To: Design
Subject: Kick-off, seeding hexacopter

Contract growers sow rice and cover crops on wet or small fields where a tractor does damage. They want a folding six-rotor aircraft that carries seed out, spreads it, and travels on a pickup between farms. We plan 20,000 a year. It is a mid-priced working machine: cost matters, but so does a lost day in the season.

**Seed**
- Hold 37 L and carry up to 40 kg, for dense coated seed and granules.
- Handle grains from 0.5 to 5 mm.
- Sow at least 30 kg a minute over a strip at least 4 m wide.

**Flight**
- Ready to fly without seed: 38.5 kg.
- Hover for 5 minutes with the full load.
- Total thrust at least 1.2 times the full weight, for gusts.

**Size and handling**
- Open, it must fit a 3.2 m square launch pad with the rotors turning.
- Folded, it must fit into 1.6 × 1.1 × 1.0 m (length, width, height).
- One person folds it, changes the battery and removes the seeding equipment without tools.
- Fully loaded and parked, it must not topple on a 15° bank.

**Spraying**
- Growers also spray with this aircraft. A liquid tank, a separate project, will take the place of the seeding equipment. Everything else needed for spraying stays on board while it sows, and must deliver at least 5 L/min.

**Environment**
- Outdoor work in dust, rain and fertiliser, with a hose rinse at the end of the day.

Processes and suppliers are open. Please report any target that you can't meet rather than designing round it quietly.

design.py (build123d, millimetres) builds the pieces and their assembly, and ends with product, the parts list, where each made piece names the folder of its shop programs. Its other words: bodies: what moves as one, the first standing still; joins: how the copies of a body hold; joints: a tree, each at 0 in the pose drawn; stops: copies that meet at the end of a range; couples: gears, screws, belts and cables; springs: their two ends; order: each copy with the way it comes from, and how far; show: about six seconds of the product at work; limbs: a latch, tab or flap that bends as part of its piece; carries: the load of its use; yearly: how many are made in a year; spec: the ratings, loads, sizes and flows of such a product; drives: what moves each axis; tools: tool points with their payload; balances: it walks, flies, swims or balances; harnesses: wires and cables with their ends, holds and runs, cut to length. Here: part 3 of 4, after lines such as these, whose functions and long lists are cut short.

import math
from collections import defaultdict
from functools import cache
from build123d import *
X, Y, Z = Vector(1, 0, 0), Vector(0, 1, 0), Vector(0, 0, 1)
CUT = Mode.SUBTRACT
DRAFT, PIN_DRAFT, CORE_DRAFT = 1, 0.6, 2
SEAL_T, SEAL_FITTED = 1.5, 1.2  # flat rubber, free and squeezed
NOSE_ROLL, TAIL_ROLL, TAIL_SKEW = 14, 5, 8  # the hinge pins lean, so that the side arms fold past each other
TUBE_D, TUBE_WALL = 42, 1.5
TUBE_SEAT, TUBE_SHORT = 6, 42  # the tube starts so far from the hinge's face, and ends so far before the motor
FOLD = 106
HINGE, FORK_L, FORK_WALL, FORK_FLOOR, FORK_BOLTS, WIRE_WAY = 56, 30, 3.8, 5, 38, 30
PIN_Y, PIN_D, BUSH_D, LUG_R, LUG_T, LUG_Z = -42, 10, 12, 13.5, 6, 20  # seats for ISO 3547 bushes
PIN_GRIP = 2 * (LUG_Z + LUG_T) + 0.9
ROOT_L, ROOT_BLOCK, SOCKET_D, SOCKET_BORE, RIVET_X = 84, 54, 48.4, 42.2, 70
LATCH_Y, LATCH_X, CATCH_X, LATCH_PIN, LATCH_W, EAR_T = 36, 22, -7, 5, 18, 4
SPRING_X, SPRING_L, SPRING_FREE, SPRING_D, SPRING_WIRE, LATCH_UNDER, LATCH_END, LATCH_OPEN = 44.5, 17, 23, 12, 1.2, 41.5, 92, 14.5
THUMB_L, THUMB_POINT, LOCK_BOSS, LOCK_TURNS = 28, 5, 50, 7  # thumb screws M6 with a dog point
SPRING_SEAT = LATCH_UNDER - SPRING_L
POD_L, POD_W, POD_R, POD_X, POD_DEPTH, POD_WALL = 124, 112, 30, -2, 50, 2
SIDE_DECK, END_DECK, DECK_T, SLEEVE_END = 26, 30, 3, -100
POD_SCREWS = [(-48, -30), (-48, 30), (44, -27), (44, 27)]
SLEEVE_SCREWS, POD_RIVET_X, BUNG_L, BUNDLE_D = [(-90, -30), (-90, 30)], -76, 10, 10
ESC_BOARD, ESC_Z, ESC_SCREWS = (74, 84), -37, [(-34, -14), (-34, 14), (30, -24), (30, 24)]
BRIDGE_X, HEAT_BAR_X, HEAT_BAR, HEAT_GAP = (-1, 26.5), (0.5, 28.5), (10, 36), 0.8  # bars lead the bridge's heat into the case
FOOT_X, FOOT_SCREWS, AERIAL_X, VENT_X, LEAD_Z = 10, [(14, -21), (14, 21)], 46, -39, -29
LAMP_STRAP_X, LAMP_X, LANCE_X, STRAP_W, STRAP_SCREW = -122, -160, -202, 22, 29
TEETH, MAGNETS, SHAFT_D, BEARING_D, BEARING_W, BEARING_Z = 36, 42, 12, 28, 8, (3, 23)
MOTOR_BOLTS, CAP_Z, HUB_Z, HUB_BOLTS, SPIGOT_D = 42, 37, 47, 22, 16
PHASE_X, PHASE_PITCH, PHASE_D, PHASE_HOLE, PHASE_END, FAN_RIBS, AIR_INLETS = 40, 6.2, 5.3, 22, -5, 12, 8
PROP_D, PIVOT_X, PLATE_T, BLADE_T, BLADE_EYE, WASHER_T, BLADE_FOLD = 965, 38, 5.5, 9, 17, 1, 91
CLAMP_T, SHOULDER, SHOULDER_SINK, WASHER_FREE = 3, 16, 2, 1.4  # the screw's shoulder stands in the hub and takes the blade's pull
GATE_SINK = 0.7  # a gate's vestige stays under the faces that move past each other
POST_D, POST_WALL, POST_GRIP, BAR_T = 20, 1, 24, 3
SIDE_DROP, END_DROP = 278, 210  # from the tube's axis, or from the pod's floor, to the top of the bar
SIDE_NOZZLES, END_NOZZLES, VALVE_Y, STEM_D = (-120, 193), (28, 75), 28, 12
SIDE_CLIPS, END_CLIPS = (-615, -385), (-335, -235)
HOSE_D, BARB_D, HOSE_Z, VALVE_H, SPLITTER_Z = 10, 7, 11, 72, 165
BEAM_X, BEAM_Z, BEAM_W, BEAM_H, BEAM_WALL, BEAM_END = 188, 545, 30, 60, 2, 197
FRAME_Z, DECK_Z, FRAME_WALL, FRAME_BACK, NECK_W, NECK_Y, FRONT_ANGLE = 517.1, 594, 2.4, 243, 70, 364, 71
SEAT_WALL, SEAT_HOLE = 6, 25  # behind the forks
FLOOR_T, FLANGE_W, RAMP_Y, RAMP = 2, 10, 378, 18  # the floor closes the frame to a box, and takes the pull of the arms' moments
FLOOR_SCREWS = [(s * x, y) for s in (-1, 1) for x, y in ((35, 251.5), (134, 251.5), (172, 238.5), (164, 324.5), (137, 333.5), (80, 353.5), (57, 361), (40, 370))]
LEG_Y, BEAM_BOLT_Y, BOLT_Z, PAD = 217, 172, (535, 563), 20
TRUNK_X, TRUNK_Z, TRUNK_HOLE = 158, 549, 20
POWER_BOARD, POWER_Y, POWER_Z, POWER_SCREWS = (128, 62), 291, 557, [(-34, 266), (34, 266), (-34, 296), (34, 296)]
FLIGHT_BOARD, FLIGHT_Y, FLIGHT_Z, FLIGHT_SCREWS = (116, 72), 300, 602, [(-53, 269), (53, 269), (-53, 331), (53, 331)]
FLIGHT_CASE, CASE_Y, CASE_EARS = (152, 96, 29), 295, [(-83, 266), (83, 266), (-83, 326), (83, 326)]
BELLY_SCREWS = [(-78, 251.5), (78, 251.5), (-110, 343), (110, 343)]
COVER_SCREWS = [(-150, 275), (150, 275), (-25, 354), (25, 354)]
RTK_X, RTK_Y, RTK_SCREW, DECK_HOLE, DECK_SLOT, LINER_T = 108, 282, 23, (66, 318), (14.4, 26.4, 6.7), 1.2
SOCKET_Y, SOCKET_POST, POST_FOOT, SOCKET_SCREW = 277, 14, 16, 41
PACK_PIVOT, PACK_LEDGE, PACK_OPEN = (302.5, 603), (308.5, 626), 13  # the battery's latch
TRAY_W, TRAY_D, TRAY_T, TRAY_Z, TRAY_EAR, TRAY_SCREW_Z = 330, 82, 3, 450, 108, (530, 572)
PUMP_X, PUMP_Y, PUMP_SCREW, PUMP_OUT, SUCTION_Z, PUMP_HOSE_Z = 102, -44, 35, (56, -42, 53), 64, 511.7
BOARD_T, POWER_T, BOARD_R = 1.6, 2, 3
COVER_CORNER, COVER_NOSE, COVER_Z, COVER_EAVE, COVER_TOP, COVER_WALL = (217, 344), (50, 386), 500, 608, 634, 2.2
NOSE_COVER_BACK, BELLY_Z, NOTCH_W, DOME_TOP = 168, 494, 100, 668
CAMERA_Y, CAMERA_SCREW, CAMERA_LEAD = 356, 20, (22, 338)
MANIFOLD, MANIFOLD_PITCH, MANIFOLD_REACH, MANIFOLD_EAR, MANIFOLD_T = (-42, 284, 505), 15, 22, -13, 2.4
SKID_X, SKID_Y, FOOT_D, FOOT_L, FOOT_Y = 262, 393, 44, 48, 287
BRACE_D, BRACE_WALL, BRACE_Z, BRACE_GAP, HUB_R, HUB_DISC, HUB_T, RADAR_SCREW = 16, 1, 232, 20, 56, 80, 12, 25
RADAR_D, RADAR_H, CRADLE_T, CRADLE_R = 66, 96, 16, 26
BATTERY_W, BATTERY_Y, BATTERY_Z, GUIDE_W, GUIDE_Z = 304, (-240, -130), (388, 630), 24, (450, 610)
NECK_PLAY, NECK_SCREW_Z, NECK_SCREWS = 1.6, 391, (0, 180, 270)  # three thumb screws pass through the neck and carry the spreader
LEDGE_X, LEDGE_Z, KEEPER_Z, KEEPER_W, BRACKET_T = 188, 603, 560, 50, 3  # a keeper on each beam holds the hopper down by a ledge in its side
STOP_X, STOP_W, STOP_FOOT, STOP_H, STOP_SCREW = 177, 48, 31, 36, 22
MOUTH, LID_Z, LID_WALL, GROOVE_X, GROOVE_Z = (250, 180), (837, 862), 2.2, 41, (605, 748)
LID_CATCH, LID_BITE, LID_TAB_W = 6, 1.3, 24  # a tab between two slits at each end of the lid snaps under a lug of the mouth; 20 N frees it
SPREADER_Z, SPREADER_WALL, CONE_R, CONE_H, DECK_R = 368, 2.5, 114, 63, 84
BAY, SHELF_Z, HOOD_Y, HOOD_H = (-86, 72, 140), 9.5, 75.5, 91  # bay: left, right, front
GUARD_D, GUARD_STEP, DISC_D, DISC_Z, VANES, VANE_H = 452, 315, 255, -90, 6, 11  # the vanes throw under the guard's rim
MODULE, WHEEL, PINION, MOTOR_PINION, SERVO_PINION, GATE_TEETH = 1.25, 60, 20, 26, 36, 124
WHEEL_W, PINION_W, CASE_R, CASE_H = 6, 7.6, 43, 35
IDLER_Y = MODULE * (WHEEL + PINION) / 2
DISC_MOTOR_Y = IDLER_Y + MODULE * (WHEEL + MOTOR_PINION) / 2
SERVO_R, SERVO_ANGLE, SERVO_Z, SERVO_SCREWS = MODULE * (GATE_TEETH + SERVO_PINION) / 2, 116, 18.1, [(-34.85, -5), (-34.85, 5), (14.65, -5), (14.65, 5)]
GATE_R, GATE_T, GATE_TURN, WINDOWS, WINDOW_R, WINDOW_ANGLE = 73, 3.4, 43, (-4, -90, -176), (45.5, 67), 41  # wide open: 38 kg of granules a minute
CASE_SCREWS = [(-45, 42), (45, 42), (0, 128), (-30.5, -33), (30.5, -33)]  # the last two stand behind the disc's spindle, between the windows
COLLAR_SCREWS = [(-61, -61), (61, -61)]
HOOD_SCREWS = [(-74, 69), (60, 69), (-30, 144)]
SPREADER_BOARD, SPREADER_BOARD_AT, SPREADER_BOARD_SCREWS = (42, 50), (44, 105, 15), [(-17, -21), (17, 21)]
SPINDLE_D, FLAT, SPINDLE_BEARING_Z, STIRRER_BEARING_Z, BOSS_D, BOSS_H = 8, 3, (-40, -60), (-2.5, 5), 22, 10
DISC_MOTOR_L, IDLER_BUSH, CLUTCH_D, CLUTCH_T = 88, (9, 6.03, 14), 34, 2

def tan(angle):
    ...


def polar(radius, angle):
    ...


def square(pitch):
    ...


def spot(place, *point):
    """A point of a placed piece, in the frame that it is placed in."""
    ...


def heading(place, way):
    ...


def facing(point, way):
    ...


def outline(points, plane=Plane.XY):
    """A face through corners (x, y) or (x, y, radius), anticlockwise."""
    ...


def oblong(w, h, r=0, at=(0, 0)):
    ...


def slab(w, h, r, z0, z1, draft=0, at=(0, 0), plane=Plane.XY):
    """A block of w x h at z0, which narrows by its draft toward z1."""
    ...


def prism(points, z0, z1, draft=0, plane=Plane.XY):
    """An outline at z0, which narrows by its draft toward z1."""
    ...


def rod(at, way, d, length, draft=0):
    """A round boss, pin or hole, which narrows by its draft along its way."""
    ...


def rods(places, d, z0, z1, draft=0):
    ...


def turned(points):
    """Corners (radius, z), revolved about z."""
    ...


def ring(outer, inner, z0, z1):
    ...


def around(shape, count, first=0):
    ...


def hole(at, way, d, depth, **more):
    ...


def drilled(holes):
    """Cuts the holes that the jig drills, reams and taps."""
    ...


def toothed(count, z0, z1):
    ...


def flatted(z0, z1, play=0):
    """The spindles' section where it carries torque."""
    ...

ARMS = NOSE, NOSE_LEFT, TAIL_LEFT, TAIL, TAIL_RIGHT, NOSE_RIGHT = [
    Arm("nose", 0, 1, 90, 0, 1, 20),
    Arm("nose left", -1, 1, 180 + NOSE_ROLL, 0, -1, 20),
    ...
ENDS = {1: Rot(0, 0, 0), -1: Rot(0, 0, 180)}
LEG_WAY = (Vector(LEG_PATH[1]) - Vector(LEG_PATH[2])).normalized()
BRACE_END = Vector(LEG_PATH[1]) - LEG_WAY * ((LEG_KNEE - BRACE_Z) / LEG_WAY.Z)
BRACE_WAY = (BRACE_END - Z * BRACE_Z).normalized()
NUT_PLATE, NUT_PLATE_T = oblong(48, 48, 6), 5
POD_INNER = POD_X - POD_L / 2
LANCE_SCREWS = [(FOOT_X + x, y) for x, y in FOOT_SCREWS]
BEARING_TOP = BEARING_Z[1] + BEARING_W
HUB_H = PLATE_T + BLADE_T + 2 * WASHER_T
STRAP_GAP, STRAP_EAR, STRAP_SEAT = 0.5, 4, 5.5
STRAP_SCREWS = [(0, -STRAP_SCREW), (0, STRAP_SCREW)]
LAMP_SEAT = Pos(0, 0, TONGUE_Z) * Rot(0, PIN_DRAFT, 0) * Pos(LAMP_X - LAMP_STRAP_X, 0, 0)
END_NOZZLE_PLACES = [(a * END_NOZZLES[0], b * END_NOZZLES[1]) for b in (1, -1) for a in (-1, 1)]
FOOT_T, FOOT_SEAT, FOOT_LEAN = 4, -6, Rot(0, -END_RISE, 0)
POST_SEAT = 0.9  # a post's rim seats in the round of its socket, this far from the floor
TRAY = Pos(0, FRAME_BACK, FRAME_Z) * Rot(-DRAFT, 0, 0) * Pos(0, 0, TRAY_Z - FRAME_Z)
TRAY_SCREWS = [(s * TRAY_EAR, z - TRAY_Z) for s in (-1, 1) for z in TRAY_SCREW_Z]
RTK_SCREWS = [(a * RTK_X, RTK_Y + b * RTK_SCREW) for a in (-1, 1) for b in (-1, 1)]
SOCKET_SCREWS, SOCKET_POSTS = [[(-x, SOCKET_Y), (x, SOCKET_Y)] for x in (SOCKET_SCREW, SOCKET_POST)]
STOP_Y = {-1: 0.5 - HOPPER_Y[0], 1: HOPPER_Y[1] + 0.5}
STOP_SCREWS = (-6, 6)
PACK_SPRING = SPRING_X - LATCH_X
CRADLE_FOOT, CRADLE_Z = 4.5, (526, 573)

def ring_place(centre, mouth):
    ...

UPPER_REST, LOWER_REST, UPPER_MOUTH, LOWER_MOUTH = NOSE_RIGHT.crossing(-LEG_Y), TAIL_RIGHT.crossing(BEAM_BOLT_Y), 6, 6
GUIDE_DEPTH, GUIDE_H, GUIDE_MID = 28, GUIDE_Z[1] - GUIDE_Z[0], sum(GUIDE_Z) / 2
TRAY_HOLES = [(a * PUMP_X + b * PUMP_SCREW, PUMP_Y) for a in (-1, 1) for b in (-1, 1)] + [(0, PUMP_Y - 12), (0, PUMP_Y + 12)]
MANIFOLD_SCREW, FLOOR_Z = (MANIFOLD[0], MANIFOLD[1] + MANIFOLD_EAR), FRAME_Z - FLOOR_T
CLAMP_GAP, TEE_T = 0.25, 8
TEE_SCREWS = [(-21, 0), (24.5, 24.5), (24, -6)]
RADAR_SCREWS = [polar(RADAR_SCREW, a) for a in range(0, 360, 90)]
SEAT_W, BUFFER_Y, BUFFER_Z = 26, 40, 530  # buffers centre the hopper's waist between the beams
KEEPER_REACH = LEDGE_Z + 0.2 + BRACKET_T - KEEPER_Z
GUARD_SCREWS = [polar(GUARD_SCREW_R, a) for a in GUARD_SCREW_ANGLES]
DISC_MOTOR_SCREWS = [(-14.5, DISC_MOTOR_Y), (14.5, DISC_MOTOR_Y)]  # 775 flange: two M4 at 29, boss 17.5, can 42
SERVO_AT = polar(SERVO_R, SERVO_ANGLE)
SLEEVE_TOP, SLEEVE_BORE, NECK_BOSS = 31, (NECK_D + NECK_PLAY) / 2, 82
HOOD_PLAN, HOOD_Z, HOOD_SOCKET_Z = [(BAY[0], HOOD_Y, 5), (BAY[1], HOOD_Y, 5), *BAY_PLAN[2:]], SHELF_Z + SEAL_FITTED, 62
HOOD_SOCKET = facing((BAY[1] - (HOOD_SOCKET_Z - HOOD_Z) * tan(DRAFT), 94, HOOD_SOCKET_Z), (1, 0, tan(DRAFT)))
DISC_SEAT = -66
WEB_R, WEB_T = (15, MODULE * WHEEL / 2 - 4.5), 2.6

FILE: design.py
def gear_hub(pinion, z0, z1):
    return toothed(PINION, z0, z1) if pinion else rod((0, 0, z0), Z, 11, z1 - z0)


def make_gear(pinion):
    """A steel wheel on a spindle's flats, with a pinion or a short hub on it."""
    with BuildPart() as gear:
        add([toothed(WHEEL, 0, WHEEL_W), gear_hub(pinion, WHEEL_W, WHEEL_W + (PINION_W if pinion else 1.2))])
        add([ring(2 * WEB_R[1], 2 * WEB_R[0], 0, WHEEL_W - WEB_T), flatted(0, 20, -0.01)], mode=CUT)
    return gear.part


MOTOR_PINION_Z = (-33, -25.5)


def make_motor_pinion():
    with BuildPart() as pinion:
        add(toothed(MOTOR_PINION, *MOTOR_PINION_Z))
        add(flatted(*MOTOR_PINION_Z, -0.01), mode=CUT)
    return pinion.part


def spline(z0, z1, by=0):
    """A standard servo's output: 25 teeth, 5.9 across."""
    return prism([polar((2.65 if k % 2 else 2.95) + by, 7.2 * k) for k in range(50)], z0, z1)


PINION_Z = (0.3, 4.3, 6.5 - GATE_SINK)  # the teeth's faces and the hub's end, which bears the gate and stands clear of the servo's case


def make_gate_pinion():
    low, high, end = PINION_Z
    with BuildPart() as pinion:
        add([toothed(SERVO_PINION, low, high), rod((0, 0, high), Z, 11, end - high)])
        add(spline(2.7, end, -0.04), mode=CUT)
    return pinion.part


STIRRER_Z, CLUTCH_SPRING = (14, 18), (1.05, 0.7)  # DIN 2093 B 16, free and fitted: 410 N, so that the stirrer slips at 3.5 N m
CLUTCH_SPRINGS = 3  # stacked in series, so that their travel takes up the scatter of plates and stirrer
CLUTCH_SLOT = oblong(2 * FLAT + 0.1, SPINDLE_D + 0.1, 1)


def make_stirrer():
    """Loose on its spindle, between two keyed plates. Its scrapers pass over the largest granule."""
    low, top = STIRRER_Z
    with BuildPart() as stirrer:
        add([rod((0, 0, low), Z, CLUTCH_D, top - low, DRAFT), *around(slab(48, 10, 3, low, top - 0.5, DRAFT, at=(28, 0)), 3)])
        add(around(slab(4, 4, 1.5, low + 3, low + 34, PIN_DRAFT, at=(44, 0)), 3) + around(slab(28, 3, 1, low, GATE_T + 6, DRAFT, at=(37, 0)), 3))
        add([rod((0, 0, low), Z, SPINDLE_D + 0.2, top - low, -DRAFT), *rods([(0, 0)], 24, low, low + 0.4, 10), *rods([(0, 0)], 24, top, top - 0.4, 10)], mode=CUT)
    return stirrer.part


def make_clutch_plate():
    with BuildPart() as plate:
        with BuildSketch():
            Circle(CLUTCH_D / 2)
            add(outline(CLUTCH_SLOT), mode=CUT)
        extrude(amount=CLUTCH_T)
    return plate.part


DISC_SPINDLE, DISC_FLATS = (DISC_Z + 0.4, -11.5), [(DISC_Z + 0.4, DISC_SEAT), (-25, -11.5)]
STIRRER_SPINDLE = (-10, STIRRER_Z[1] + CLUTCH_T + CLUTCH_SPRINGS * CLUTCH_SPRING[1])
STIRRER_FLATS = [(STIRRER_SPINDLE[0], -2.8), (STIRRER_Z[0] - CLUTCH_T, STIRRER_SPINDLE[1])]
SPINDLE_CLIP = (7.6, 0.9)  # groove to DIN 471, 8: disc and stirrer hang on these clips
SPINDLE_COLLAR, SPINDLE_HOLE = 10, dict(d=3.3, depth=13, tap=4, tap_depth=11)


def spindle(ends, flats, tapped):
    r = SPINDLE_D / 2
    add(turned([(0, ends[0]), (r - 0.4, ends[0]), (r, ends[0] + 0.4), (r, ends[1] - 0.4), (r - 0.4, ends[1]), (0, ends[1])]))
    add([slab(4, 10, 0, *flat, at=(s * (FLAT + 2), 0)) for flat in flats for s in (-1, 1)], mode=CUT)
    drilled([hole((0, 0, ends[tapped]), Z * (1 - 2 * tapped), **SPINDLE_HOLE)])


def make_disc_spindle():
    with BuildPart() as shaft:
        spindle(DISC_SPINDLE, DISC_FLATS, 0)
        add(rods([(0, 0)], SPINDLE_COLLAR, DISC_SEAT, SPINDLE_BEARING_Z[1]))
        add(ring(SPINDLE_D + 1, SPINDLE_CLIP[0], -CASE_H, SPINDLE_CLIP[1] - CASE_H), mode=CUT)
    return shaft.part


def make_stirrer_spindle():
    with BuildPart() as shaft:
        spindle(STIRRER_SPINDLE, STIRRER_FLATS, 1)
        add(ring(SPINDLE_D + 1, SPINDLE_CLIP[0], BOSS_H, BOSS_H + SPINDLE_CLIP[1]), mode=CUT)
    return shaft.part


# ---------------------------------------------------------------- bought parts

HEADS = {"ISO4762": {3: (5.5, 3), 4: (7, 4), 5: (8.5, 5), 6: (10, 6)}, "ISO7380": {4: (7.6, 2.2), 5: (9.5, 2.75)}, "TAPPING": {3.5: (6.6, 2.9)}}
NUTS = {4: (7, 3.2, 5), 5: (8, 4.7, 6.2)}


def hexagon(flats, z0, z1):
    return prism([polar(flats / math.sqrt(3), a) for a in range(0, 360, 60)], z0, z1)


def make_screw(standard, d, length):
    across, high = HEADS[standard][d]
    crown = 0.9 if standard == "ISO4762" else 0.55
    tip = (0.3, 0.8 * d) if standard == "TAPPING" else (0.39 * d, 0.12 * d)
    with BuildPart() as screw:
        add(turned([(0, -length), (tip[0], -length), (d / 2, tip[1] - length), (d / 2, 0), (across / 2, 0), (across / 2, high * crown**2), (across / 2 * crown, high), (0, high)]))
        add(hexagon(0.6 * d if crown < 0.9 else 0.8 * d, high * 0.45, high), mode=CUT)
    return screw.part


def make_nut(d):
    flats, high, top = NUTS[d]
    with BuildPart() as nut:
        add([hexagon(flats, 0, high), rod((0, 0, high), Z, flats - 0.5, top - high, 15)])
        Hole(d / 2)
    return nut.part


def make_dowel(d, length):
    with BuildPart() as dowel:
        add(rod((0, 0, 0), Z, d, length))
        chamfer(dowel.edges().filter_by(GeomType.CIRCLE), d / 10)
    return dowel.part


def make_clip(outer, inner, thick, gap):
    with BuildPart() as clip:
        add(ring(outer, inner, 0, thick))
        add(slab(outer, gap, 0, 0, thick, at=(outer / 2, 0)), mode=CUT)
    return clip.part

RIVET_GRIP = (SOCKET_D - TUBE_D) / 2 + TUBE_WALL + 0.2


def make_rivet():
    with BuildPart() as rivet:
        add(turned([(0, -RIVET_GRIP - 3), (2.2, -RIVET_GRIP - 3), (2.9, -RIVET_GRIP - 1), (2, -RIVET_GRIP), (2, 0), (4.2, 0), (4.2, 0.6), (1.2, 1.7), (1.2, 0.5), (0, 0.5)]))
    return rivet.part


def make_blade_screw():
    with BuildPart() as screw:
        add(rods([(0, 0)], 6, -9, 0) + rods([(0, 0)], 8, 0, SHOULDER) + rods([(0, 0)], 13, SHOULDER, SHOULDER + 5))
        add(hexagon(4, SHOULDER + 2, SHOULDER + 5), mode=CUT)
    return screw.part


def make_buffer():
    with BuildPart() as buffer:
        add(turned([(0, 0), (7.5, 0), (6.5, 20, 4), (0, 20)]))
    return buffer.part


def make_grommet(bore, seat, wall, flange):
    r, lip, half = bore / 2, flange / 2, wall / 2
    with BuildPart() as grommet:
        add(turned([(r, -half - 1.5, 1), (lip, -half - 1.5, 1), (lip, -half), (seat / 2, -half), (seat / 2, half), (lip, half), (lip, half + 1.5, 1), (r, half + 1.5, 1)]))
    return grommet.part


def make_edge_bush():
    """Lines the root's bore, where the harness bends when the arm folds."""
    r = (SOCKET_BORE - 0.4) / 2 - (ROOT_L - 2) * tan(PIN_DRAFT) + 0.3
    with BuildPart() as bush:
        add(turned([(r - 3, 0, 2.5), (r, 0), (r, 5.2), (r - 3, 5.2, 2.5)]))
    return bush.part


def make_breather():
    with BuildPart() as breather:
        add(turned([(0, -3, 0), (5.5, -3, 1.5), (5.5, 0), (3.25, 0), (3.25, POD_WALL), (3.75, POD_WALL), (3, 4), (0, 4)]))
    return breather.part


def make_thumb_screw():
    with BuildPart() as screw:
        add(turned([(0, -THUMB_L), (2, -THUMB_L, 0.5), (2, THUMB_POINT - THUMB_L - 1), (3, THUMB_POINT - THUMB_L), (3, 0), (8, 0), (8, 7, 1.5), (0, 7)]))
        add(around(rod((8.6, 0, 0), Z, 3, 7), 10), mode=CUT)
    return screw.part


def make_rivet_nut():
    with BuildPart() as nut:
        add(turned([(3, -12), (4.48, -12), (4.48, -BEAM_WALL - 2), (6, -BEAM_WALL - 1), (6, -BEAM_WALL), (4.48, -BEAM_WALL), (4.48, 0), (5.1, 0), (5.1, 0.5), (3, 0.5)]))
    return nut.part


def make_disc_spring(outer, inner, thick, high):
    with BuildPart() as spring:
        add(turned([(inner / 2, high - thick), (outer / 2, 0), (outer / 2, thick), (inner / 2, high)]))
    return spring.part


def make_damper():
    with BuildPart() as damper:
        add(rods([(0, 0)], 8, 0, FLIGHT_Z - DECK_Z) + rods([(0, 0)], 3, 0, -6))
        add(rod((0, 0, FLIGHT_Z - DECK_Z), -Z, 3, 5), mode=CUT)
    return damper.part


def make_gap_pad():
    with BuildPart() as pad:
        add(slab(*HEAT_BAR, 0, 0, 1))
    return pad.part


def make_lamp():
    with BuildPart() as lamp:
        add(slab(28, 22, 8, 0, -16, 8))
        fillet(lamp.faces().sort_by(Axis.Z)[0].edges(), 4)
        add(rod((0, 0, 0), -Z, 4, 8), mode=CUT)
    return lamp.part


def make_link_aerial():
    with BuildPart() as aerial:
        add(turned([(0, -96), (3.6, -96, 3), (4.2, -14), (6, -10), (6, 0), (3.25, 0), (3.25, POD_WALL), (3.75, POD_WALL), (3, 6), (0, 6)]))
    return aerial.part


def nozzle_stem(x, y):
    add([rod((x, y, 0), Z, 22, 19, 3), rod((x, y, 0), -Z, STEM_D, BAR_T + 10)])


def make_nozzle_body():
    with BuildPart() as body:
        nozzle_stem(0, 0)
        add(rod((0, 0, HOSE_Z), X, BARB_D, 20))
        add([rod((0, 0, HOSE_Z), X, 4, 20), rod((0, 0, HOSE_Z + 2.5), -Z, 5, 40)], mode=CUT)
    return body.part


def make_nozzle_cap():
    with BuildPart() as cap:
        add(turned([(0, -25), (5, -25, 2), (6, -19), (14, -18, 4), (14, 0, 2), (0, 0)]))
        add(around(slab(7, 4, 1.5, -2, -15, at=(15, 0)), 6))
        add([rod((0, 0, 0), -Z, STEM_D, 11), rod((0, 0, 0), -Z, 1.2, 25), slab(1, 12, 0, -25, -23)], mode=CUT)
    return cap.part


def solenoid():
    add([slab(26, 24, 5, 0, 22), rod((0, 0, 22), Z, 24, 32), rod((0, 0, 54), Z, 13, 8), rod((0, 0, 54), Z, BARB_D, VALVE_H - 54)])


def make_side_valve():
    with BuildPart() as valve:
        solenoid()
        add(rod((-22, 0, HOSE_Z), X, BARB_D, 44))
        add([rod((-22, 0, HOSE_Z), X, 4.5, 44), rod((0, 0, HOSE_Z), Z, 4, VALVE_H), rod((0, 0, 0), Z, 4, 7)], mode=CUT)
    return valve.part


def make_end_valve():
    x, y = END_NOZZLES[0], END_NOZZLES[1] - VALVE_Y
    with BuildPart() as valve:
        solenoid()
        for s in (-1, 1):
            nozzle_stem(s * x, y)
        add([rod((0, 0, HOSE_Z), Y, 11, y), rod((-x, y, HOSE_Z), X, 13, 2 * x)])
        add([rod((0, 0, HOSE_Z), Y, 4, y), rod((-x, y, HOSE_Z), X, 4.5, 2 * x), rod((0, 0, HOSE_Z - 3), Z, 4.5, VALVE_H), *rods([(-x, y), (x, y)], 5, HOSE_Z + 3, -20)], mode=CUT)
    return valve.part


def make_splitter():
    with BuildPart() as splitter:
        add([slab(34, 2 * VALVE_Y + 14, 7, -8, 8), *rods([(0, -VALVE_Y), (0, VALVE_Y)], BARB_D, 0, -20), rod((0, VALVE_Y, 0), -X, BARB_D, 28)])
        add([rod((0, 0, -8), Z, POST_D - 0.08, 16), *rods([(0, -VALVE_Y), (0, VALVE_Y)], 4.5, 3, -20), rod((0, VALVE_Y, 0), -X, 4, 28), rod((0, -VALVE_Y, 0), -X, 4, 15), rod((-13.5, -VALVE_Y, 0), Y, 3.6, 2 * VALVE_Y)], mode=CUT)
    return splitter.part


def make_pump():
    x, y, z = PUMP_OUT
    with BuildPart() as pump:
        add([slab(96, 40, 4, 0, 8), rod((-64, 0, 29), X, 50, 70), slab(30, 54, 6, 2, 56, at=(18, 0)), slab(32, 58, 8, 0, 72, at=(46, 0))])
        add([rod((x, 0, z), -Y, BARB_D, -y), rod((40, 0, SUCTION_Z), -X, BARB_D, 22)])
        add(rods([(-PUMP_SCREW, 0), (PUMP_SCREW, 0)], 4, 0, 8), mode=CUT)
    return pump.part


def make_flow_meter():
    with BuildPart() as meter:
        add([slab(44, 46, 6, 0, 76), rod((-34, 0, SUCTION_Z), X, BARB_D, 68), rod((0, 0, 24), -Y, 24, 42)])  # its coupling meets the liquid tank
        add(rods([(0, -12), (0, 12)], 4, 0, 8), mode=CUT)
    return meter.part


def make_radar():
    r = RADAR_D / 2
    with BuildPart() as radar:
        add(turned([(0, -RADAR_H), (r - 1, -RADAR_H, 5), (r - 0.5, -17), (r + 1, -16), (r + 1, 0, 1), (0, 0)]))
        add(rods(RADAR_SCREWS, 4, 0, -8), mode=CUT)
    return radar.part


def make_camera():
    with BuildPart() as camera:
        add(slab(68, 52, 10, 0, -46, 6))
        fillet(camera.faces().sort_by(Axis.Z)[0].edges(), 4)
        add([rod((0, 0, -22), Y, 28, 32), *[rod((s * 22, 0, z), Y, 11, 27) for s in (-1, 1) for z in (-13, -30)]])  # lens and lamps
        add(rod((0, 30, -22), Y, 20, 2), mode=CUT)
        add(rods([(-CAMERA_SCREW, 0), (CAMERA_SCREW, 0)], 4, 0, -8), mode=CUT)
    return camera.part


def make_rtk_aerial():
    with BuildPart() as aerial:
        add([slab(14, 2 * RTK_SCREW + 12, 6, 0, 3), turned([(0, 0), (18, 0), (16, 62, 6), (0, 62)])])
        add(rods([(0, -RTK_SCREW), (0, RTK_SCREW)], 4.5, 0, 3), mode=CUT)
    return aerial.part


BLADES, GUIDE_PINS = [(s * x, SOCKET_Y) for s in (-1, 1) for x in (7, 12, 17, 22)], [(-28, SOCKET_Y), (28, SOCKET_Y)]


def make_battery_socket():
    with BuildPart() as socket:
        add([slab(2 * SOCKET_SCREW + 11, 30, 6, DECK_Z, DECK_Z + 3, at=(0, SOCKET_Y)), slab(66, 28, 5, DECK_Z, DECK_Z + 16, at=(0, SOCKET_Y))])
        add(rods(SOCKET_POSTS, 12, DECK_Z, POWER_Z) + rods(SOCKET_POSTS, POST_FOOT, DECK_Z, POWER_Z + 2))  # posts in insulating sleeves
        add([slab(2, 16, 0, DECK_Z, DECK_Z + 32, at=p) for p in [*BLADES, (0, SOCKET_Y)]] + rods(GUIDE_PINS, 5, DECK_Z, DECK_Z + 40))  # the middle tongue carries the data contacts
        add(rods(SOCKET_POSTS, 6, POWER_Z, POWER_Z + 14) + rods(SOCKET_SCREWS, 4.5, DECK_Z, DECK_Z + 3), mode=CUT)
    return socket.part


def make_battery():
    (back, front), (low, top) = BATTERY_Y, BATTERY_Z
    middle, deep = (back + front) / 2, front - back
    with BuildPart() as battery:
        add(slab(BATTERY_W, deep, 14, low, top, at=(0, middle)))
        fillet(battery.faces().sort_by(Axis.Z)[-1].edges(), 5)
        add(slab(BATTERY_W - 36, top - low - 50, 8, -back, -back - 2, 30, at=(0, (low + top) / 2 - 8), plane=Plane.XZ), mode=CUT)
        add([slab(24, 20, 4, low, low - 9, 10, at=(a * (BATTERY_W / 2 - 16), middle + b * (deep / 2 - 14))) for a in (-1, 1) for b in (-1, 1)])
        add(slab(90, 80, 8, DECK_Z + 16.5, 650, 2, at=(0, -SOCKET_Y + 15)))  # plug, switch and charge lamps
        add(prism([(-90, top), (-76, top), (-66, top + 20, 8), (66, top + 20, 8), (76, top), (90, top), (74, top + 29, 12), (-74, top + 29, 12)], -middle - 11, -middle + 11, plane=Plane.XZ))
        add([slab(18, GUIDE_W + 0.5, 0, low - 1, GUIDE_Z[1], at=(s * (BATTERY_W / 2 + 1.7), -BEAM_BOLT_Y)) for s in (-1, 1)], mode=CUT)
        y, z = PACK_LEDGE
        add(prism([(-y, z - 4), (8 - y, z - 13), (8 - y, z), (-y, z)], -11, 11, plane=Plane.YZ))  # the latch's ledge
        add([slab(2.04, 17, 0, DECK_Z, DECK_Z + 34, at=(x, -y)) for x, y in [*BLADES, (0, SOCKET_Y)]] + rods([(x, -y) for x, y in GUIDE_PINS], 5.2, DECK_Z, DECK_Z + 42), mode=CUT)
    return battery.part


def make_spreader_socket():
    with BuildPart() as socket:
        add([rod((0, 0, -10), Z, 16, 10), hexagon(19, 0, 4), rod((0, 0, 4), Z, 12, 10)])
    return socket.part


def make_socket_nut():
    with BuildPart() as nut:
        add(hexagon(19, 0, 3))
        Hole(8)
    return nut.part


def make_disc_motor():
    with BuildPart() as motor:
        add(turned([(0, -DISC_MOTOR_L), (21, -DISC_MOTOR_L), (21, 0, 1), (8.75, 0), (8.75, 4.5), (4.02, 4.5), (4.02, -5.5), (0, -5.5)]))
        add(rods([(x, 0) for x, _ in DISC_MOTOR_SCREWS], 4, 0, -6), mode=CUT)
    return motor.part


def make_disc_motor_shaft():
    with BuildPart() as shaft:
        add([*rods([(0, 0)], SPINDLE_D, -5.4, -MOTOR_PINION_Z[1]), flatted(-MOTOR_PINION_Z[1], -MOTOR_PINION_Z[0])])
    return shaft.part


def make_servo_output():
    with BuildPart() as output:
        add(spline(9.6, 15.4))
    return output.part


def make_servo():
    with BuildPart() as case:
        add([slab(40.4, 20, 1, -26.7, 10, at=(-10.1, 0)), slab(54.5, 20, 1.6, 0, 2.5, at=(-10.1, 0)), rod((0, 0, 10), Z, 13, 1.6)])
        add(rods(SERVO_SCREWS, 4.4, 0, 2.5) + [rod((0, 0, 9.6), Z, 6.1, 2)], mode=CUT)
    return case.part


# ---------------------------------------------------------------- assembly

PLACES, BODIES = defaultdict(list), defaultdict(list, frame=[])
JOINS, JOINTS, STOPS, COUPLES, SPRINGS, DRIVES = [], [], [], [], [], []
FLIP, UNLOCKED = Rot(180, 0, 0), 360 * LOCK_TURNS
FRAMES = {1: "Nose frame-1", -1: "Tail frame-1"}


class Steps(list):
    """The order in which copies are put. Ways are given in the first copy's own frame."""

    def __init__(self, body="frame"):
        self.body = body

    def fit(self, piece, place, body=None):
        PLACES[piece].append(place)
        BODIES[body or self.body].append(name := f"{piece}-{len(PLACES[piece])}")
        return name

    def step(self, names, place, way=Z, travel=70, **more):
        self.append({"put": names, "from": heading(place, way), "travel": travel, **more})

    def put(self, piece, *places, way=Z, travel=70, body=None, join=None):
        names = [self.fit(piece, place, body) for place in places]
        self.step(names, places[0], way, travel)
        JOINS.extend([name, *join] for name in names if join)
        return names[0] if len(names) == 1 else names

    def screws(self, piece, place, points, z, way=Z):
        """way: where the heads look."""
        return self.put(piece, *[place * facing((x, y, z), way) for x, y in points], travel=28)

    def group(self, name, steps, place, way=Z, travel=120, then=None):
        self.append({"group": name, "steps": steps})
        if then:
            self.append({"put": ["@" + name], "path": [heading(place, way * travel), heading(place, then)]})
        else:
            self.step(["@" + name], place, way, travel)

    def bearing(self, size, place, seat, turning, way=Z):
        rings = [self.fit(f"Bearing {size} outer ring", place), self.fit(f"Bearing {size} inner ring", place, turning)]
        self.step(rings, place, way)
        JOINS.append([rings[0], seat, "press"])
        return rings[1]


def hinge(name, on, place, moves=None, **more):
    JOINTS.append({"name": name, "type": "hinge", "on": on, "moves": moves or name, "at": place.position, "axis": heading(place, Z), **more})


def stop(joint, at, *between):
    STOPS.append({"joint": joint, "at": at, "between": between})


def build_motor(arm):
    at, rotor = arm.motor, f"{arm.name} rotor"
    turning = at * Rot(0, 0, arm.phase)
    bell, motor = Steps(rotor), Steps(f"{arm.name} arm")
    cap = bell.put("Bell cap", turning)
    magnets = bell.put("Magnet ring", turning, way=-Z, join=(cap, "glue"))
    shaft = bell.put("Motor shaft", turning, join=(cap, "press"))
    base = motor.put("Motor base", at)
    lower = motor.bearing(6001, at * Pos(0, 0, BEARING_Z[0]), base, rotor, -Z)
    upper = motor.bearing(6001, at * Pos(0, 0, BEARING_Z[1]), base, rotor)
    motor.put("Wave washer", at * Pos(0, 0, BEARING_TOP), body=rotor)
    arm.stator = motor.put("Stator", at, join=(base, "glue"))
    motor.group(f"{arm.name} bell", bell, at)  # balanced to G6.3 beforehand, by putty between its ribs
    JOINS.extend([inner, shaft, "glue"] for inner in (lower, upper))  # retaining compound, which sets under the wave washer's preload
    motor.put("Shaft circlip", at * Pos(0, 0, BEARING_Z[0] - 1), way=-Z, body=rotor)
    arm.mount = motor.put("Side motor mount" if arm.side else "End motor mount", arm.pod, way=-Z)
    motor.put("Lead bush", at * Pos(PHASE_X, 0, -DECK_T), way=-Z, travel=25, join=(arm.mount, "press"))
    motor.screws("Screw M4x10", at, square(MOTOR_BOLTS), -DECK_T, -Z)
    hinge(rotor, motor.body, at if arm.spin > 0 else at * FLIP)
    DRIVES.append({"joint": rotor, "by": [arm.stator, magnets], "rated": 7.4, "peak": 9, "speed": 3300 * 6})  # 77 rpm/V: 60 A in the windings, 73 A at peak
    return motor


def build_esc(arm):
    esc = Steps(f"{arm.name} arm")
    arm.case = esc.put("Controller case", arm.pod)
    esc.put("Grommet", arm.pod * Pos(POD_INNER + 2.9, 0, LEAD_Z) * Rot(0, -96, 0), travel=10, join=(arm.case, "snap"))
    esc.put("Gap pad", *[arm.pod * Pos(POD_X + x, 0, ESC_Z - HEAT_GAP) for x in HEAT_BAR_X], join=(arm.case, "glue"))
    arm.board = esc.put("Speed controller board", arm.pod * Pos(POD_X, 0, ESC_Z))
    esc.screws("Screw M3x6", arm.pod, ESC_SCREWS, ESC_Z + BOARD_T)
    arm.aerial = arm.side and arm.end > 0 and esc.put("Link aerial", arm.pod * Pos(AERIAL_X, 0, -POD_DEPTH), way=-Z, join=(arm.case, "snap"))
    esc.put("Breather", *[arm.pod * Pos(x, 0, -POD_DEPTH) for x in ([VENT_X] if arm.aerial else [VENT_X, AERIAL_X])], way=-Z, travel=20, join=(arm.case, "snap"))
    return esc


def build_lance(arm):
    lance, at = Steps(f"{arm.name} arm"), arm.lance
    bar = lance.put("Side spray bar" if arm.side else "End spray bar", at)
    arm.post = lance.put("Side lance post" if arm.side else "End lance post", at * Pos(0, 0, POST_SEAT), join=(bar, "glue"))
    if arm.side:
        nozzles, arm.valve_places = [(x, 0) for x in SIDE_NOZZLES], [at * Pos(0, y := -arm.side * arm.end * VALVE_Y, 0)]
        arm.holder = lance.put("Lance saddle", at * Pos(0, 0, SIDE_DROP), join=(arm.post, "glue"))
        arm.valves = [lance.put("Side valve", *arm.valve_places)]
        lance.screws("Button screw M4x8", at, [(0, y)], -BAR_T, -Z)
        arm.nozzle_places = [at * Pos(x, 0, 0) * Rot(0, 0, math.degrees(math.atan2(1.5 * y, -x))) for x in SIDE_NOZZLES]
        arm.nozzles = lance.put("Nozzle body", *arm.nozzle_places)
    else:
        nozzles, arm.valve_places = END_NOZZLE_PLACES, [at * turn * Pos(0, VALVE_Y, 0) for turn in ENDS.values()]
        arm.valves = lance.put("End valve", *arm.valve_places, travel=30)
        arm.splitter = lance.put("Hose splitter", at * Pos(0, 0, SPLITTER_Z), join=(arm.post, "press"))
        arm.holder = lance.put("Lance foot", at * Pos(0, 0, END_DROP), join=(arm.post, "glue"))
    lance.put("Nozzle cap", *[at * Pos(x, y, -BAR_T) for x, y in nozzles], way=-Z)
    return lance


def strap_on(steps, arm, x, saddle):
    at = arm.pod * Pos(x, 0, 0)
    steps.put("Tube strap", at, join=(arm.spar, "clamp"))
    steps.screws("Tapping screw 13", at, STRAP_SCREWS, STRAP_SEAT)
    JOINS.append([saddle, arm.spar, "clamp"])


def build_arm(order, arm):
    body, latch, at = f"{arm.name} arm", f"{arm.name} latch", arm.hinge
    steps, lamp = Steps(body), Steps(body)
    root = steps.put({0: "Arm root", TAIL_SKEW: "Right tail arm root", -TAIL_SKEW: "Left tail arm root"}[arm.skew], arm.tube)
    for turn in (Location(), FLIP):
        steps.put("Hinge bush", at * Pos(0, PIN_Y, 0) * turn * Pos(0, 0, LUG_Z + 0.65), join=(root, "press"))
    steps.put("Edge bush", arm.tube * facing((0.2, 0, 0), X), way=-Z, join=(root, "press"))
    arm.spar = steps.put(f"{arm.name.capitalize()} arm tube" if arm.side else "End arm tube", arm.tube, way=X, travel=100, join=(root, "glue"))
    arm.bung = steps.put("Tube bung", arm.pod * facing((-TUBE_SHORT - BUNG_L - 12, 0, 0), X), join=(arm.spar, "press"))
    for turn in (Location(), FLIP):
        steps.put("Blind rivet", arm.tube * turn * Pos(RIVET_X, 0, SOCKET_D / 2), join=(root, "stake"))  # set by its mandrel
    arm.clip_places = [arm.pod * Plane((x, 0, 0), -Z if arm.side else Y, X).location for x in (SIDE_CLIPS if arm.side else END_CLIPS)]
    arm.clips = steps.put("Hose clip", *arm.clip_places, travel=600, join=(arm.spar, "press"))  # rubber, stretched on
    steps.group(f"{arm.name} controller", build_esc(arm), arm.pod, -Z)
    steps.put("Pod gasket", arm.pod * Pos(0, 0, -SEAL_T / 2), way=X, travel=170)
    steps.group(f"{arm.name} motor", build_motor(arm), arm.pod)
    steps.screws("Screw M4x12", arm.pod, POD_SCREWS + SLEEVE_SCREWS, -4, -Z)
    for half, turn in ((arm.mount, Location()), (arm.case, FLIP)):
        steps.put("Blind rivet", arm.pod * turn * Pos(POD_RIVET_X, 0, SOCKET_D / 2), travel=12, join=(half, "stake"))
    JOINS.extend([half, arm.spar, "clamp"] for half in (arm.mount, arm.case))
    arm.bracket = lamp.put("Lamp bracket", arm.pod * Pos(LAMP_STRAP_X, 0, 0))
    arm.lamp_place = arm.pod * Pos(LAMP_STRAP_X, 0, 0) * LAMP_SEAT
    arm.lamp = lamp.put("Red lamp" if arm.end > 0 else "Green lamp", arm.lamp_place, way=-Z)
    lamp.screws("Button screw M4x8", arm.lamp_place, [(0, 0)], 2.66)
    steps.group(f"{arm.name} lamp", lamp, arm.pod, -Z)
    strap_on(steps, arm, LAMP_STRAP_X, arm.bracket)
    steps.group(f"{arm.name} lance", build_lance(arm), arm.pod, -Z)
    if arm.side:
        strap_on(steps, arm, LANCE_X, arm.holder)
    else:
        steps.screws("Screw M4x10", arm.pod, LANCE_SCREWS, -POD_DEPTH - FOOT_T, -Z)
    order.group(body, steps, at, X)
    pin = at * Pos(0, PIN_Y, 0) * (FLIP if heading(at, Z).Z < -0.5 else Location()) * Pos(0, 0, PIN_GRIP / 2)
    arm.pin = order.put("Hinge pin", pin, travel=62)
    order.put("E-clip", pin * Pos(0, 0, -PIN_GRIP - 1), way=-Z, travel=15)
    spring = order.put("Latch spring", at * facing((SPRING_X, SPRING_SEAT, 0), Y), body=body)
    lever = order.put("Latch", at, way=Y, body=latch)
    order.put("Latch pin", at * Pos(LATCH_X, LATCH_Y, -13), body=body, join=(root, "press"))
    lock, knob = f"{arm.name} lock", at * facing((SPRING_X, SPRING_SEAT + THUMB_L, 0), Y)
    screw = order.put("Thumb screw", knob, travel=35, body=lock)

    parked = {**arm.stowed, f"{arm.name} rotor": arm.parked}
    if arm.side and arm.end > 0:  # the tail arm on its side folds first
        first = next(j for j in JOINTS if j["name"] == f"{arm.name} fold".replace("nose", "tail"))
        parked |= {**first["after"], first["name"]: FOLD, "tail rotor": TAIL.phase}
    # Open, the latch holds the arm. Folded, a side arm snaps into its cradle, and an end arm hangs by its weight.
    hinge(f"{arm.name} fold", "frame", at * Pos(0, PIN_Y, 0) * FLIP, body, range=[0, FOLD], after={lock: UNLOCKED, latch: LATCH_OPEN, **parked}, holds_by=[lever, arm.catch])
    hinge(latch, body, at * Pos(LATCH_X, LATCH_Y, 0) * FLIP, range=[0, LATCH_OPEN], after={lock: UNLOCKED})
    hinge(lock, latch, knob, type="screw", pitch=1, range=[0, UNLOCKED])
    stop(lock, 0, screw, root)
    for joint, angle, a, b in ((f"{arm.name} fold", 0, root, arm.fork), (f"{arm.name} fold", FOLD, root, arm.fork), (latch, 0, lever, arm.catch), (latch, LATCH_OPEN, lever, root)):
        stop(joint, angle, a, b)
    SPRINGS.append({"copy": spring, "from": [body, spot(at, SPRING_X, SPRING_SEAT, 0)], "to": [latch, spot(at, SPRING_X, LATCH_UNDER, 0)]})


def build_propeller(order, arm):
    rotor, at = f"{arm.name} rotor", arm.motor * Rot(0, 0, arm.phase) * Pos(0, 0, HUB_Z)
    steps, pivots = Steps(rotor), [at * turn * Pos(PIVOT_X, 0, PLATE_T) for turn in ENDS.values()]
    hub = steps.put("Propeller hub", at)
    washers = steps.put("Blade washer", *pivots)
    for k, pivot in enumerate(pivots):
        name = f"{arm.name} blade {k + 1}"
        blade = steps.put("Anticlockwise blade" if arm.spin > 0 else "Clockwise blade", pivot * Pos(0, 0, WASHER_T + BLADE_T / 2), body=name)
        hinge(name, rotor, pivot, range=[-BLADE_FOLD, BLADE_FOLD], holds_by=[washers[k], blade])
        for end in (-BLADE_FOLD, BLADE_FOLD):
            stop(name, end, blade, hub)
    steps.put("Blade washer", *[pivot * Pos(0, 0, 2 * WASHER_T + BLADE_T - WASHER_FREE) for pivot in pivots])
    steps.put("Blade clamp", at * Pos(0, 0, HUB_H))
    steps.put("Blade screw", *[pivot * Pos(0, 0, -SHOULDER_SINK) for pivot in pivots])
    order.group(f"{arm.name} propeller", steps, at)
    order.put("Screw M4x25", *[at * Pos(x, y, HUB_H + CLAMP_T) for x, y in square(HUB_BOLTS)], body=rotor)


def cross_bolts(order, screw, side, y, head, nut):
    order.put(screw, *[facing((side * head, y, z), X * side) for z in BOLT_Z])
    order.put("Nut M5", *[facing((side * nut, y, z), -X * side) for z in BOLT_Z], travel=40)


def build_frame(order):
    order.put("Nose frame", ENDS[1])
    order.put("Side beam", *[ENDS[s] * Pos(BEAM_X, 0, BEAM_Z) for s in (-1, 1)], way=Y)
    order.put("Tail frame", ENDS[-1], way=Y)
    for end, turn in ENDS.items():
        order.put("Trunk grommet", *[turn * TRAY * facing((s * TRUNK_X, FRAME_WALL / 2, TRUNK_Z - TRAY_Z), -Y) for s in (-1, 1)], travel=8, join=(FRAMES[end], "snap"))
        order.put("Hopper stop", *[turn * Pos(s * STOP_X, STOP_Y[end], BEAM_Z + BEAM_H / 2) * ENDS[-1] for s in (-1, 1)])
        order.screws("Screw M4x12", turn, [(s * BEAM_X + x, STOP_Y[end] + STOP_SCREW) for s in (-1, 1) for x in STOP_SCREWS], BEAM_Z + BEAM_H / 2 + BRACKET_T)
    for arm in ARMS:
        seat = arm.hinge * Pos(-FORK_L, 0, 0) * Rot(0, 90, 0)
        arm.grommet = order.put("Arm grommet", seat * Pos(0, 0, -SEAT_WALL / 2), travel=20, join=(FRAMES[arm.end], "snap"))
        fork = Steps()
        arm.fork = fork.put("Hinge fork", arm.hinge)
        arm.catch = fork.put("Latch pin", arm.hinge * Pos(CATCH_X, LATCH_Y, -13), join=(arm.fork, "press"))
        order.group(f"{arm.name} fork", fork, seat)
        order.append({"put": [order.fit("Nut plate", seat * Pos(0, 0, -SEAT_WALL - NUT_PLATE_T))], "path": [heading(seat, -Z * 3), -Z * 90]})
        order.screws("Screw M5x16", seat, square(FORK_BOLTS), FORK_FLOOR)
    for side, turn in ENDS.items():
        gear = Steps()
        loop = gear.put("Landing loop", turn)
        for y in (-FOOT_Y, FOOT_Y):
            gear.append({"put": [foot := gear.fit("Foot", turn * facing((SKID_X, y, FOOT_D / 2), Y))], "along": loop})
            JOINS.append([foot, loop, "glue"])
        order.group(f"landing gear {loop[-1]}", gear, turn, -Z)
        for piece, rest, mouth in (("Upper cradle", UPPER_REST, UPPER_MOUTH), ("Lower cradle", LOWER_REST, LOWER_MOUTH)):
            at = Pos(0, rest.Y, 0) * turn
            order.put("Cradle liner", at * ring_place(rest, mouth), travel=20, join=(order.put(piece, at, way=X), "glue"))
        order.put("Battery guide", Plane((side * (BEAM_X - BEAM_W / 2), -BEAM_BOLT_Y, GUIDE_MID), -Y * side, -X * side).location)
        for y, head in ((-LEG_Y, BEAM_X + PAD + CRADLE_FOOT), (LEG_Y, None)):
            for z in BOLT_Z:
                pad = PAD - (z - FRAME_Z) * tan(PIN_DRAFT) + 0.02
                order.put("Bolt M5x55" if head else "Bolt M5x50", facing((side * (head or BEAM_X + pad), y, z), X * side))
                order.put("Nut M5", facing((side * (BEAM_X - pad), y, z), -X * side), travel=20)
        cross_bolts(order, "Bolt M5x45", side, BEAM_BOLT_Y, BEAM_X + BEAM_W / 2 + CRADLE_FOOT, BEAM_X - BEAM_W / 2)
        cross_bolts(order, "Bolt M5x45", side, -BEAM_BOLT_Y, BEAM_X + BEAM_W / 2, BEAM_X - BEAM_W / 2 - 4)


BRACE_HUB = Pos(0, 0, BRACE_Z)


def build_braces(order):
    cross, corners = Steps(), [(a, b) for a in (-1, 1) for b in (-1, 1)]
    mirrored = lambda v, a, b: Vector(a * v.X, b * v.Y, v.Z)
    cross.put("Radar", BRACE_HUB * Pos(0, 0, -HUB_T))
    halves = [cross.put("Brace hub", BRACE_HUB * FLIP, way=-Z)]
    braces = [cross.fit("Brace", BRACE_HUB * facing((way := mirrored(BRACE_WAY, a, b)) * BRACE_GAP, way)) for a, b in corners]
    cross.step(braces, BRACE_HUB)
    halves.append(cross.put("Brace hub", BRACE_HUB))
    cross.screws("Screw M4x30", BRACE_HUB, RADAR_SCREWS, HUB_T)
    order.group("braces", cross, BRACE_HUB, -Z, 260)
    for (a, b), brace in zip(corners, braces):
        leg, inward = mirrored(LEG_WAY, a, b), -mirrored(BRACE_WAY, a, b)
        at = Plane(mirrored(BRACE_END, a, b), inward - leg * inward.dot(leg), inward.cross(leg)).location
        tee = [order.put("Threaded tee half", at, way=-Z, travel=30), order.put("Tee half", at, travel=30)]
        order.screws("Tapping screw 16", at, TEE_SCREWS, TEE_T)
        JOINS.extend([half, brace, "clamp"] for half in halves + tee)
        JOINS.extend([half, f"Landing loop-{1 if a > 0 else 2}", "clamp"] for half in tee)


PUMPS = [TRAY * Pos(s * PUMP_X, PUMP_Y, TRAY_T) * ENDS[s] for s in (-1, 1)]
METER = TRAY * Pos(0, PUMP_Y, TRAY_T)
POST_WASHER = (14, 6.4, 1.5)  # DIN 6796, pressed flat: it keeps the contact's force when the board settles


def build_electrics(order):
    pumps = Steps()
    pumps.put("Pump tray", TRAY)
    pumps.put("Pump", *PUMPS)
    pumps.put("Flow meter", METER)
    pumps.screws("Button screw M4x8", TRAY, TRAY_HOLES, 0, -Z)
    order.group("pumps", pumps, TRAY, -Y, 60)
    order.put("Screw M4x12", *[TRAY * facing((x, -TRAY_T, z), -Y) for x, z in TRAY_SCREWS], travel=15)
    order.put("Nut M4", *[TRAY * facing((x, FRAME_WALL, z), Y) for x, z in TRAY_SCREWS], travel=15)
    order.put("Battery socket", ENDS[-1])
    order.screws("Screw M4x10", ENDS[-1], SOCKET_SCREWS, DECK_Z + 3)
    pivot, foot = ENDS[-1] * Pos(0, *PACK_PIVOT) * Plane.YZ.location, (PACK_SPRING, DECK_Z - PACK_PIVOT[1], 0)
    spring = order.put("Latch spring", pivot * facing(foot, Y))
    latch = order.put("Battery latch", pivot, way=Y, body="battery latch")
    order.put("Latch pin", pivot * Pos(0, 0, -13), travel=30, join=(FRAMES[-1], "press"))
    hinge("battery latch", "frame", pivot * FLIP, range=[0, PACK_OPEN])
    for angle in (0, PACK_OPEN):
        stop("battery latch", angle, latch, FRAMES[-1])
    SPRINGS.append({"copy": spring, "from": ["frame", spot(pivot, *foot)], "to": ["battery latch", spot(pivot, *foot) + Z * SPRING_L]})
    for turn in ENDS.values():
        order.put("Power board", turn * Pos(0, POWER_Y, POWER_Z) * Rot(0, 180, 0))
        order.screws("Screw M3x6", turn, POWER_SCREWS, POWER_Z - POWER_T, -Z)
    order.screws("Post washer", ENDS[-1], SOCKET_POSTS, POWER_Z - POWER_T, -Z)
    order.screws("Screw M6x16", ENDS[-1], SOCKET_POSTS, POWER_Z - POWER_T - POST_WASHER[2], -Z)
    order.put("RTK aerial", *[Pos(s * RTK_X, RTK_Y, DECK_Z) for s in (-1, 1)])
    order.screws("Screw M4x10", ENDS[1], RTK_SCREWS, DECK_Z + 3)
    order.screws("Damper", ENDS[1], FLIGHT_SCREWS, DECK_Z)
    order.put("Flight seal", Pos(0, CASE_Y, DECK_Z))
    order.put("Flight board", Pos(0, FLIGHT_Y, FLIGHT_Z))
    order.screws("Screw M3x6", ENDS[1], FLIGHT_SCREWS, FLIGHT_Z + BOARD_T)

def close_covers(order):
    order.put("Flight case", Pos(0, CASE_Y, DECK_Z + SEAL_FITTED))
    order.screws("Button screw M4x8", ENDS[1], CASE_EARS, DECK_Z + SEAL_FITTED + 2.4)
    for end, turn in ENDS.items():
        pan, name = Steps(), "Nose" if end > 0 else "Tail"
        floor = order.fit("Frame floor", turn * Pos(0, 0, FLOOR_Z))  # on a bead of flange sealant, which is not drawn
        order.append({"put": [floor], "path": [-Z * 16, heading(turn, Y * 200)]})
        order.screws("Button screw M5x10", turn, FLOOR_SCREWS, FLOOR_Z, -Z)
        order.put("Grommet", turn * Pos(*CAMERA_LEAD, FLOOR_Z + FLOOR_T / 2), way=-Z, travel=10, join=(floor, "snap"))
        pan.put("Belly pan", turn)
        pan.put("Camera", turn * Pos(0, CAMERA_Y, BELLY_Z), way=-Z)
        pan.screws("Button screw M4x8", turn, [(-CAMERA_SCREW, CAMERA_Y), (CAMERA_SCREW, CAMERA_Y)], BELLY_Z + COVER_WALL)
        pan.put("Manifold", turn * Pos(MANIFOLD))
        pan.screws("Tapping screw 9.5", turn, [MANIFOLD_SCREW], MANIFOLD[2] + MANIFOLD_T / 2)
        order.group(f"{name.lower()} belly", pan, turn, -Z, 30, Y * 80)
        order.screws("Screw M4x12", turn, BELLY_SCREWS, FLOOR_Z - 2.5, -Z)
        order.put(f"{name} cover", turn, travel=180)
        order.screws("Button screw M4x8", turn, COVER_SCREWS, DECK_Z + 2.5)


SPREADER = Pos(0, 0, SPREADER_Z)
DISC_MOTOR, SERVO = SPREADER * Pos(0, DISC_MOTOR_Y, 0) * FLIP, SPREADER * Pos(*SERVO_AT, SERVO_Z) * FLIP


def build_spindle(steps, name, seat, levels, way, clip=None):
    """No press force passes through the balls. The first bearing goes on the bare spindle, up to its collar or clip, and into its seat by its outer ring.
    The second is pressed home by both rings at once, with the anvil under the spindle's far end."""
    spindle, (first, second) = Steps(name), (SPREADER * Pos(0, 0, z) for z in levels)
    shaft = spindle.put(f"{name.capitalize()} spindle", SPREADER)
    if clip:
        spindle.put("Spindle circlip", SPREADER * Pos(0, 0, clip))
    outer, inner = spindle.fit("Bearing 688 outer ring", first, steps.body), spindle.fit("Bearing 688 inner ring", first)
    spindle.step([outer, inner], first, -way)
    steps.group(f"{name} spindle", spindle, SPREADER, way)
    JOINS.append([outer, seat, "press"])
    for race in (inner, steps.bearing(688, second, seat, name, -way)):
        JOINS.append([race, shaft, "press"])  # a push fit, j5, drawn at its nominal size
    return shaft


def build_spreader():
    at, steps, cover, collar = SPREADER, Steps(), Steps(), Steps()
    idlers, level = at * Pos(0, IDLER_Y, 0), lambda k: Pos(0, 0, STIRRER_SPINDLE[0] - (0, 7.9, 15, 22)[k])
    body = steps.put("Spreader body", at)
    motor = [steps.fit("Disc motor", DISC_MOTOR), steps.fit("Disc motor shaft", DISC_MOTOR * Rot(0, 0, -90), "disc motor")]
    steps.step(motor, at)
    steps.screws("Button screw M4x8", at, DISC_MOTOR_SCREWS, -SPREADER_WALL, -Z)
    gate = steps.put("Gate", at * Pos(0, 0, 0.05), body="gate")
    spindle = build_spindle(steps, "stirrer", body, STIRRER_BEARING_Z[::-1], Z, BOSS_H)
    wheel = steps.put("Stirrer wheel", at * level(0), way=-Z, body="stirrer", join=(spindle, "press"))
    low, top = STIRRER_Z
    for piece, z in (("Clutch plate", low - CLUTCH_T), ("Stirrer", 0), ("Clutch plate", top)):
        steps.put(piece, at * Pos(0, 0, z), body="stirrer")
    for k in range(CLUTCH_SPRINGS):
        turn = Pos(0, 0, CLUTCH_SPRING[0]) * FLIP if k % 2 else Location()
        steps.put("Clutch spring", at * Pos(0, 0, top + CLUTCH_T + k * CLUTCH_SPRING[1]) * turn, body="stirrer")
    steps.put("Large washer", at * Pos(0, 0, STIRRER_SPINDLE[1]), body="stirrer")
    steps.put("Screw M4x10", at * Pos(0, 0, STIRRER_SPINDLE[1] + 1), body="stirrer")
    pinion = steps.put("Motor pinion", DISC_MOTOR * FLIP * Rot(0, 0, 90), way=-Z, body="disc motor", join=(motor[1], "press"))

    def idler(name, k):
        bushed = Steps(name)
        gear = bushed.put("Idler gear", idlers * level(k) * Rot(0, 0, 180 / PINION))
        bushed.put("Idler bush", idlers * level(k) * Pos(0, 0, (WHEEL_W + PINION_W - IDLER_BUSH[2]) / 2), join=(gear, "press"))
        cover.group(name, bushed, at)
        return gear

    plate = cover.put("Gear cover", at)  # the greased gears are stacked on the open cover, where the press reaches both ends of the spindle
    shaft = build_spindle(cover, "disc", plate, SPINDLE_BEARING_Z[::-1], -Z)
    cover.put("Spindle circlip", at * Pos(0, 0, -CASE_H), body="disc")
    JOINS.append([cover.put("Idler pin", idlers * Pos(0, 0, -CASE_H - 0.5), join=(plate, "press")), body, "press"])
    fast = idler("fast idler", 3)
    gear = cover.put("Disc gear", at * level(2), body="disc", join=(shaft, "press"))
    slow = idler("slow idler", 1)
    steps.group("gear cover", cover, at, -Z)
    steps.screws("Tapping screw 13", at, CASE_SCREWS, -CASE_H - SPREADER_WALL, -Z)
    collar.put("Spreader collar", at)
    mesh = SERVO_ANGLE + 180 + (SERVO_ANGLE * GATE_TEETH + 180) / SERVO_PINION
    servo = [collar.fit("Gate servo", SERVO), collar.fit("Gate servo output", SERVO * Rot(0, 0, -mesh), "gate servo")]
    collar.step(servo, at)
    collar.screws("Tapping screw 9.5", SERVO, SERVO_SCREWS, 0, -Z)
    driver = collar.put("Gate pinion", at * Pos(*SERVO_AT) * Rot(0, 0, mesh), way=-Z, body="gate servo", join=(servo[1], "press"))
    collar.put("Spreader board", at * Pos(SPREADER_BOARD_AT))
    collar.screws("Tapping screw 9.5", at * Pos(SPREADER_BOARD_AT), SPREADER_BOARD_SCREWS, BOARD_T)
    steps.group("spreader collar", collar, at)
    steps.put("Hood gasket", at * Pos(0, 0, SHELF_Z))
    steps.put("Gap pad", *[at * Pos(s * HEAT_BAR[0] / 2, DISC_MOTOR_Y, DISC_MOTOR_L) for s in (-1.1, 1.1)], join=(motor[0], "glue"))
    hood = Steps()
    hood.put("Spreader hood", at)
    hood.put("Spreader socket", at * HOOD_SOCKET)
    hood.put("Socket nut", at * HOOD_SOCKET * Pos(0, 0, -2) * FLIP, travel=15)
    steps.group("spreader hood", hood, at)
    steps.screws("Tapping screw 19", at, HOOD_SCREWS, HOOD_Z + 2.5)
    steps.screws("Tapping screw 19", at, COLLAR_SCREWS, SHELF_Z)
    steps.put("Disc guard", at, way=-Z)
    steps.screws("Tapping screw 9.5", at, GUARD_SCREWS, -CONE_H - SPREADER_WALL, -Z)
    steps.put("Spreader disc", at, way=-Z, body="disc")
    steps.put("Large washer", at * Pos(0, 0, DISC_Z) * FLIP, body="disc")
    steps.put("Screw M4x10", at * Pos(0, 0, DISC_Z - 1) * FLIP, body="disc")

    for name, place in (("disc motor", DISC_MOTOR * FLIP), ("fast idler", idlers), ("disc", at), ("slow idler", idlers), ("stirrer", at)):
        hinge(name, "frame", place)
    hinge("gate servo", "frame", SERVO, range=[0, SERVO_TURN])
    hinge("gate", "frame", at)
    for follows, drive, ratio, between in (("fast idler", "disc motor", -MOTOR_PINION / WHEEL, [fast, pinion]), ("disc", "fast idler", -PINION / WHEEL, [gear, fast]), ("slow idler", "disc", -PINION / WHEEL, [slow, gear]),
                                           ("stirrer", "slow idler", -PINION / WHEEL, [wheel, slow]), ("gate", "gate servo", SERVO_PINION / GATE_TEETH, [gate, driver])):
        COUPLES.append({"follows": follows, "drive": drive, "ratio": ratio, "between": between})
    DRIVES.append({"joint": "disc motor", "by": motor, "rated": 0.3, "peak": 0.36, "speed": 9000 * 6})  # disc 1300 rpm, stirrer 144 rpm; sowing 38 kg a minute takes 0.25 N m
    DRIVES.append({"joint": "gate servo", "by": servo, "rated": 0.35, "peak": 1, "speed": 375})  # 3.1 N m at the gate, which drags with 1
    return steps


SERVO_TURN = GATE_TURN * GATE_TEETH / SERVO_PINION
ORDER = Steps()
build_frame(ORDER)
build_electrics(ORDER)
for _arm in sorted(ARMS, key=lambda a: a.end):
    build_arm(ORDER, _arm)
close_covers(ORDER)
for _side, _beam in ((-1, "Side beam-1"), (1, "Side beam-2")):  # the hopper stands on its seats, between the stops and the buffers, and under the keepers
    JOINS.append(["Hopper-1", ORDER.put("Hopper seat", Pos(_side * (BEAM_X - 1), 0, BEAM_Z + BEAM_H / 2), join=(_beam, "glue")), "rests"])
    ORDER.put("Hopper buffer", *[facing((_side * (BEAM_X - BEAM_W / 2), y, BUFFER_Z), -X * _side) for y in (-BUFFER_Y, BUFFER_Y)], join=(_beam, "glue"))
ORDER.put("Hopper", Location(), travel=330)
for _side, _beam in ((-1, "Side beam-1"), (1, "Side beam-2")):
    _at = ENDS[_side] * Plane((BEAM_X + BEAM_W / 2, 0, KEEPER_Z), Y, X).location
    ORDER.put("Rivet nut", _at, travel=20, join=(_beam, "stake"))
    ORDER.put("Hopper keeper", _at * Pos(0, KEEPER_REACH, BRACKET_T) * Rot(0, 180, 0), way=-Z)
    ORDER.put("Thumb screw", _at * Pos(0, 0, BRACKET_T))
ORDER.group("spreader", build_spreader(), SPREADER, -Z, 450)
for _angle in NECK_SCREWS:
    ORDER.put("Thumb screw", facing((*polar(NECK_BOSS, _angle), NECK_SCREW_Z), (*polar(1, _angle), 0)), travel=35)
build_braces(ORDER)
for _arm in ARMS:
    build_propeller(ORDER, _arm)
_lid = Steps("lid")
_lid.put("Lid seal", Location(), way=-Z, join=(_lid.put("Hopper lid", Location()), "glue"))
ORDER.group("lid", _lid, Location())
ORDER.step([ORDER.fit("Battery", Location(), "battery")], Location(), travel=480)
LIMBS = [{"name": f"{name} lid tab", "of": "Hopper lid-1", "box": [[x, -LID_TAB_W / 2, LID_Z[0] - 1], [x + 20, LID_TAB_W / 2, LID_Z[1] - 4]], "at": [s * (MOUTH[0] / 2 + 4), 0, LID_Z[1] - 4], "axis": -Y * s, "range": [0, 6]}
         for name, s, x in (("left", -1, -MOUTH[0] / 2 - 20), ("right", 1, MOUTH[0] / 2))]
LID_FREE = {limb["name"]: limb["range"][1] for limb in LIMBS}
JOINTS.append({"name": "lid", "type": "slide", "on": "frame", "moves": "lid", "at": [0, 0, LID_Z[1]], "axis": Z, "range": [0, 60], "comes_out": True, "after": LID_FREE, "holds_by": "hand"})
JOINTS.append({"name": "battery", "type": "slide", "on": "frame", "moves": "battery", "at": [0, -BEAM_BOLT_Y, BEAM_Z], "axis": Z, "range": [0, 320], "comes_out": True,
               "after": {"battery latch": PACK_OPEN}, "holds_by": "hand"})
stop("lid", 0, "Hopper lid-1", "Hopper-1")
stop("battery", 0, "Battery-1", "Battery guide-1")
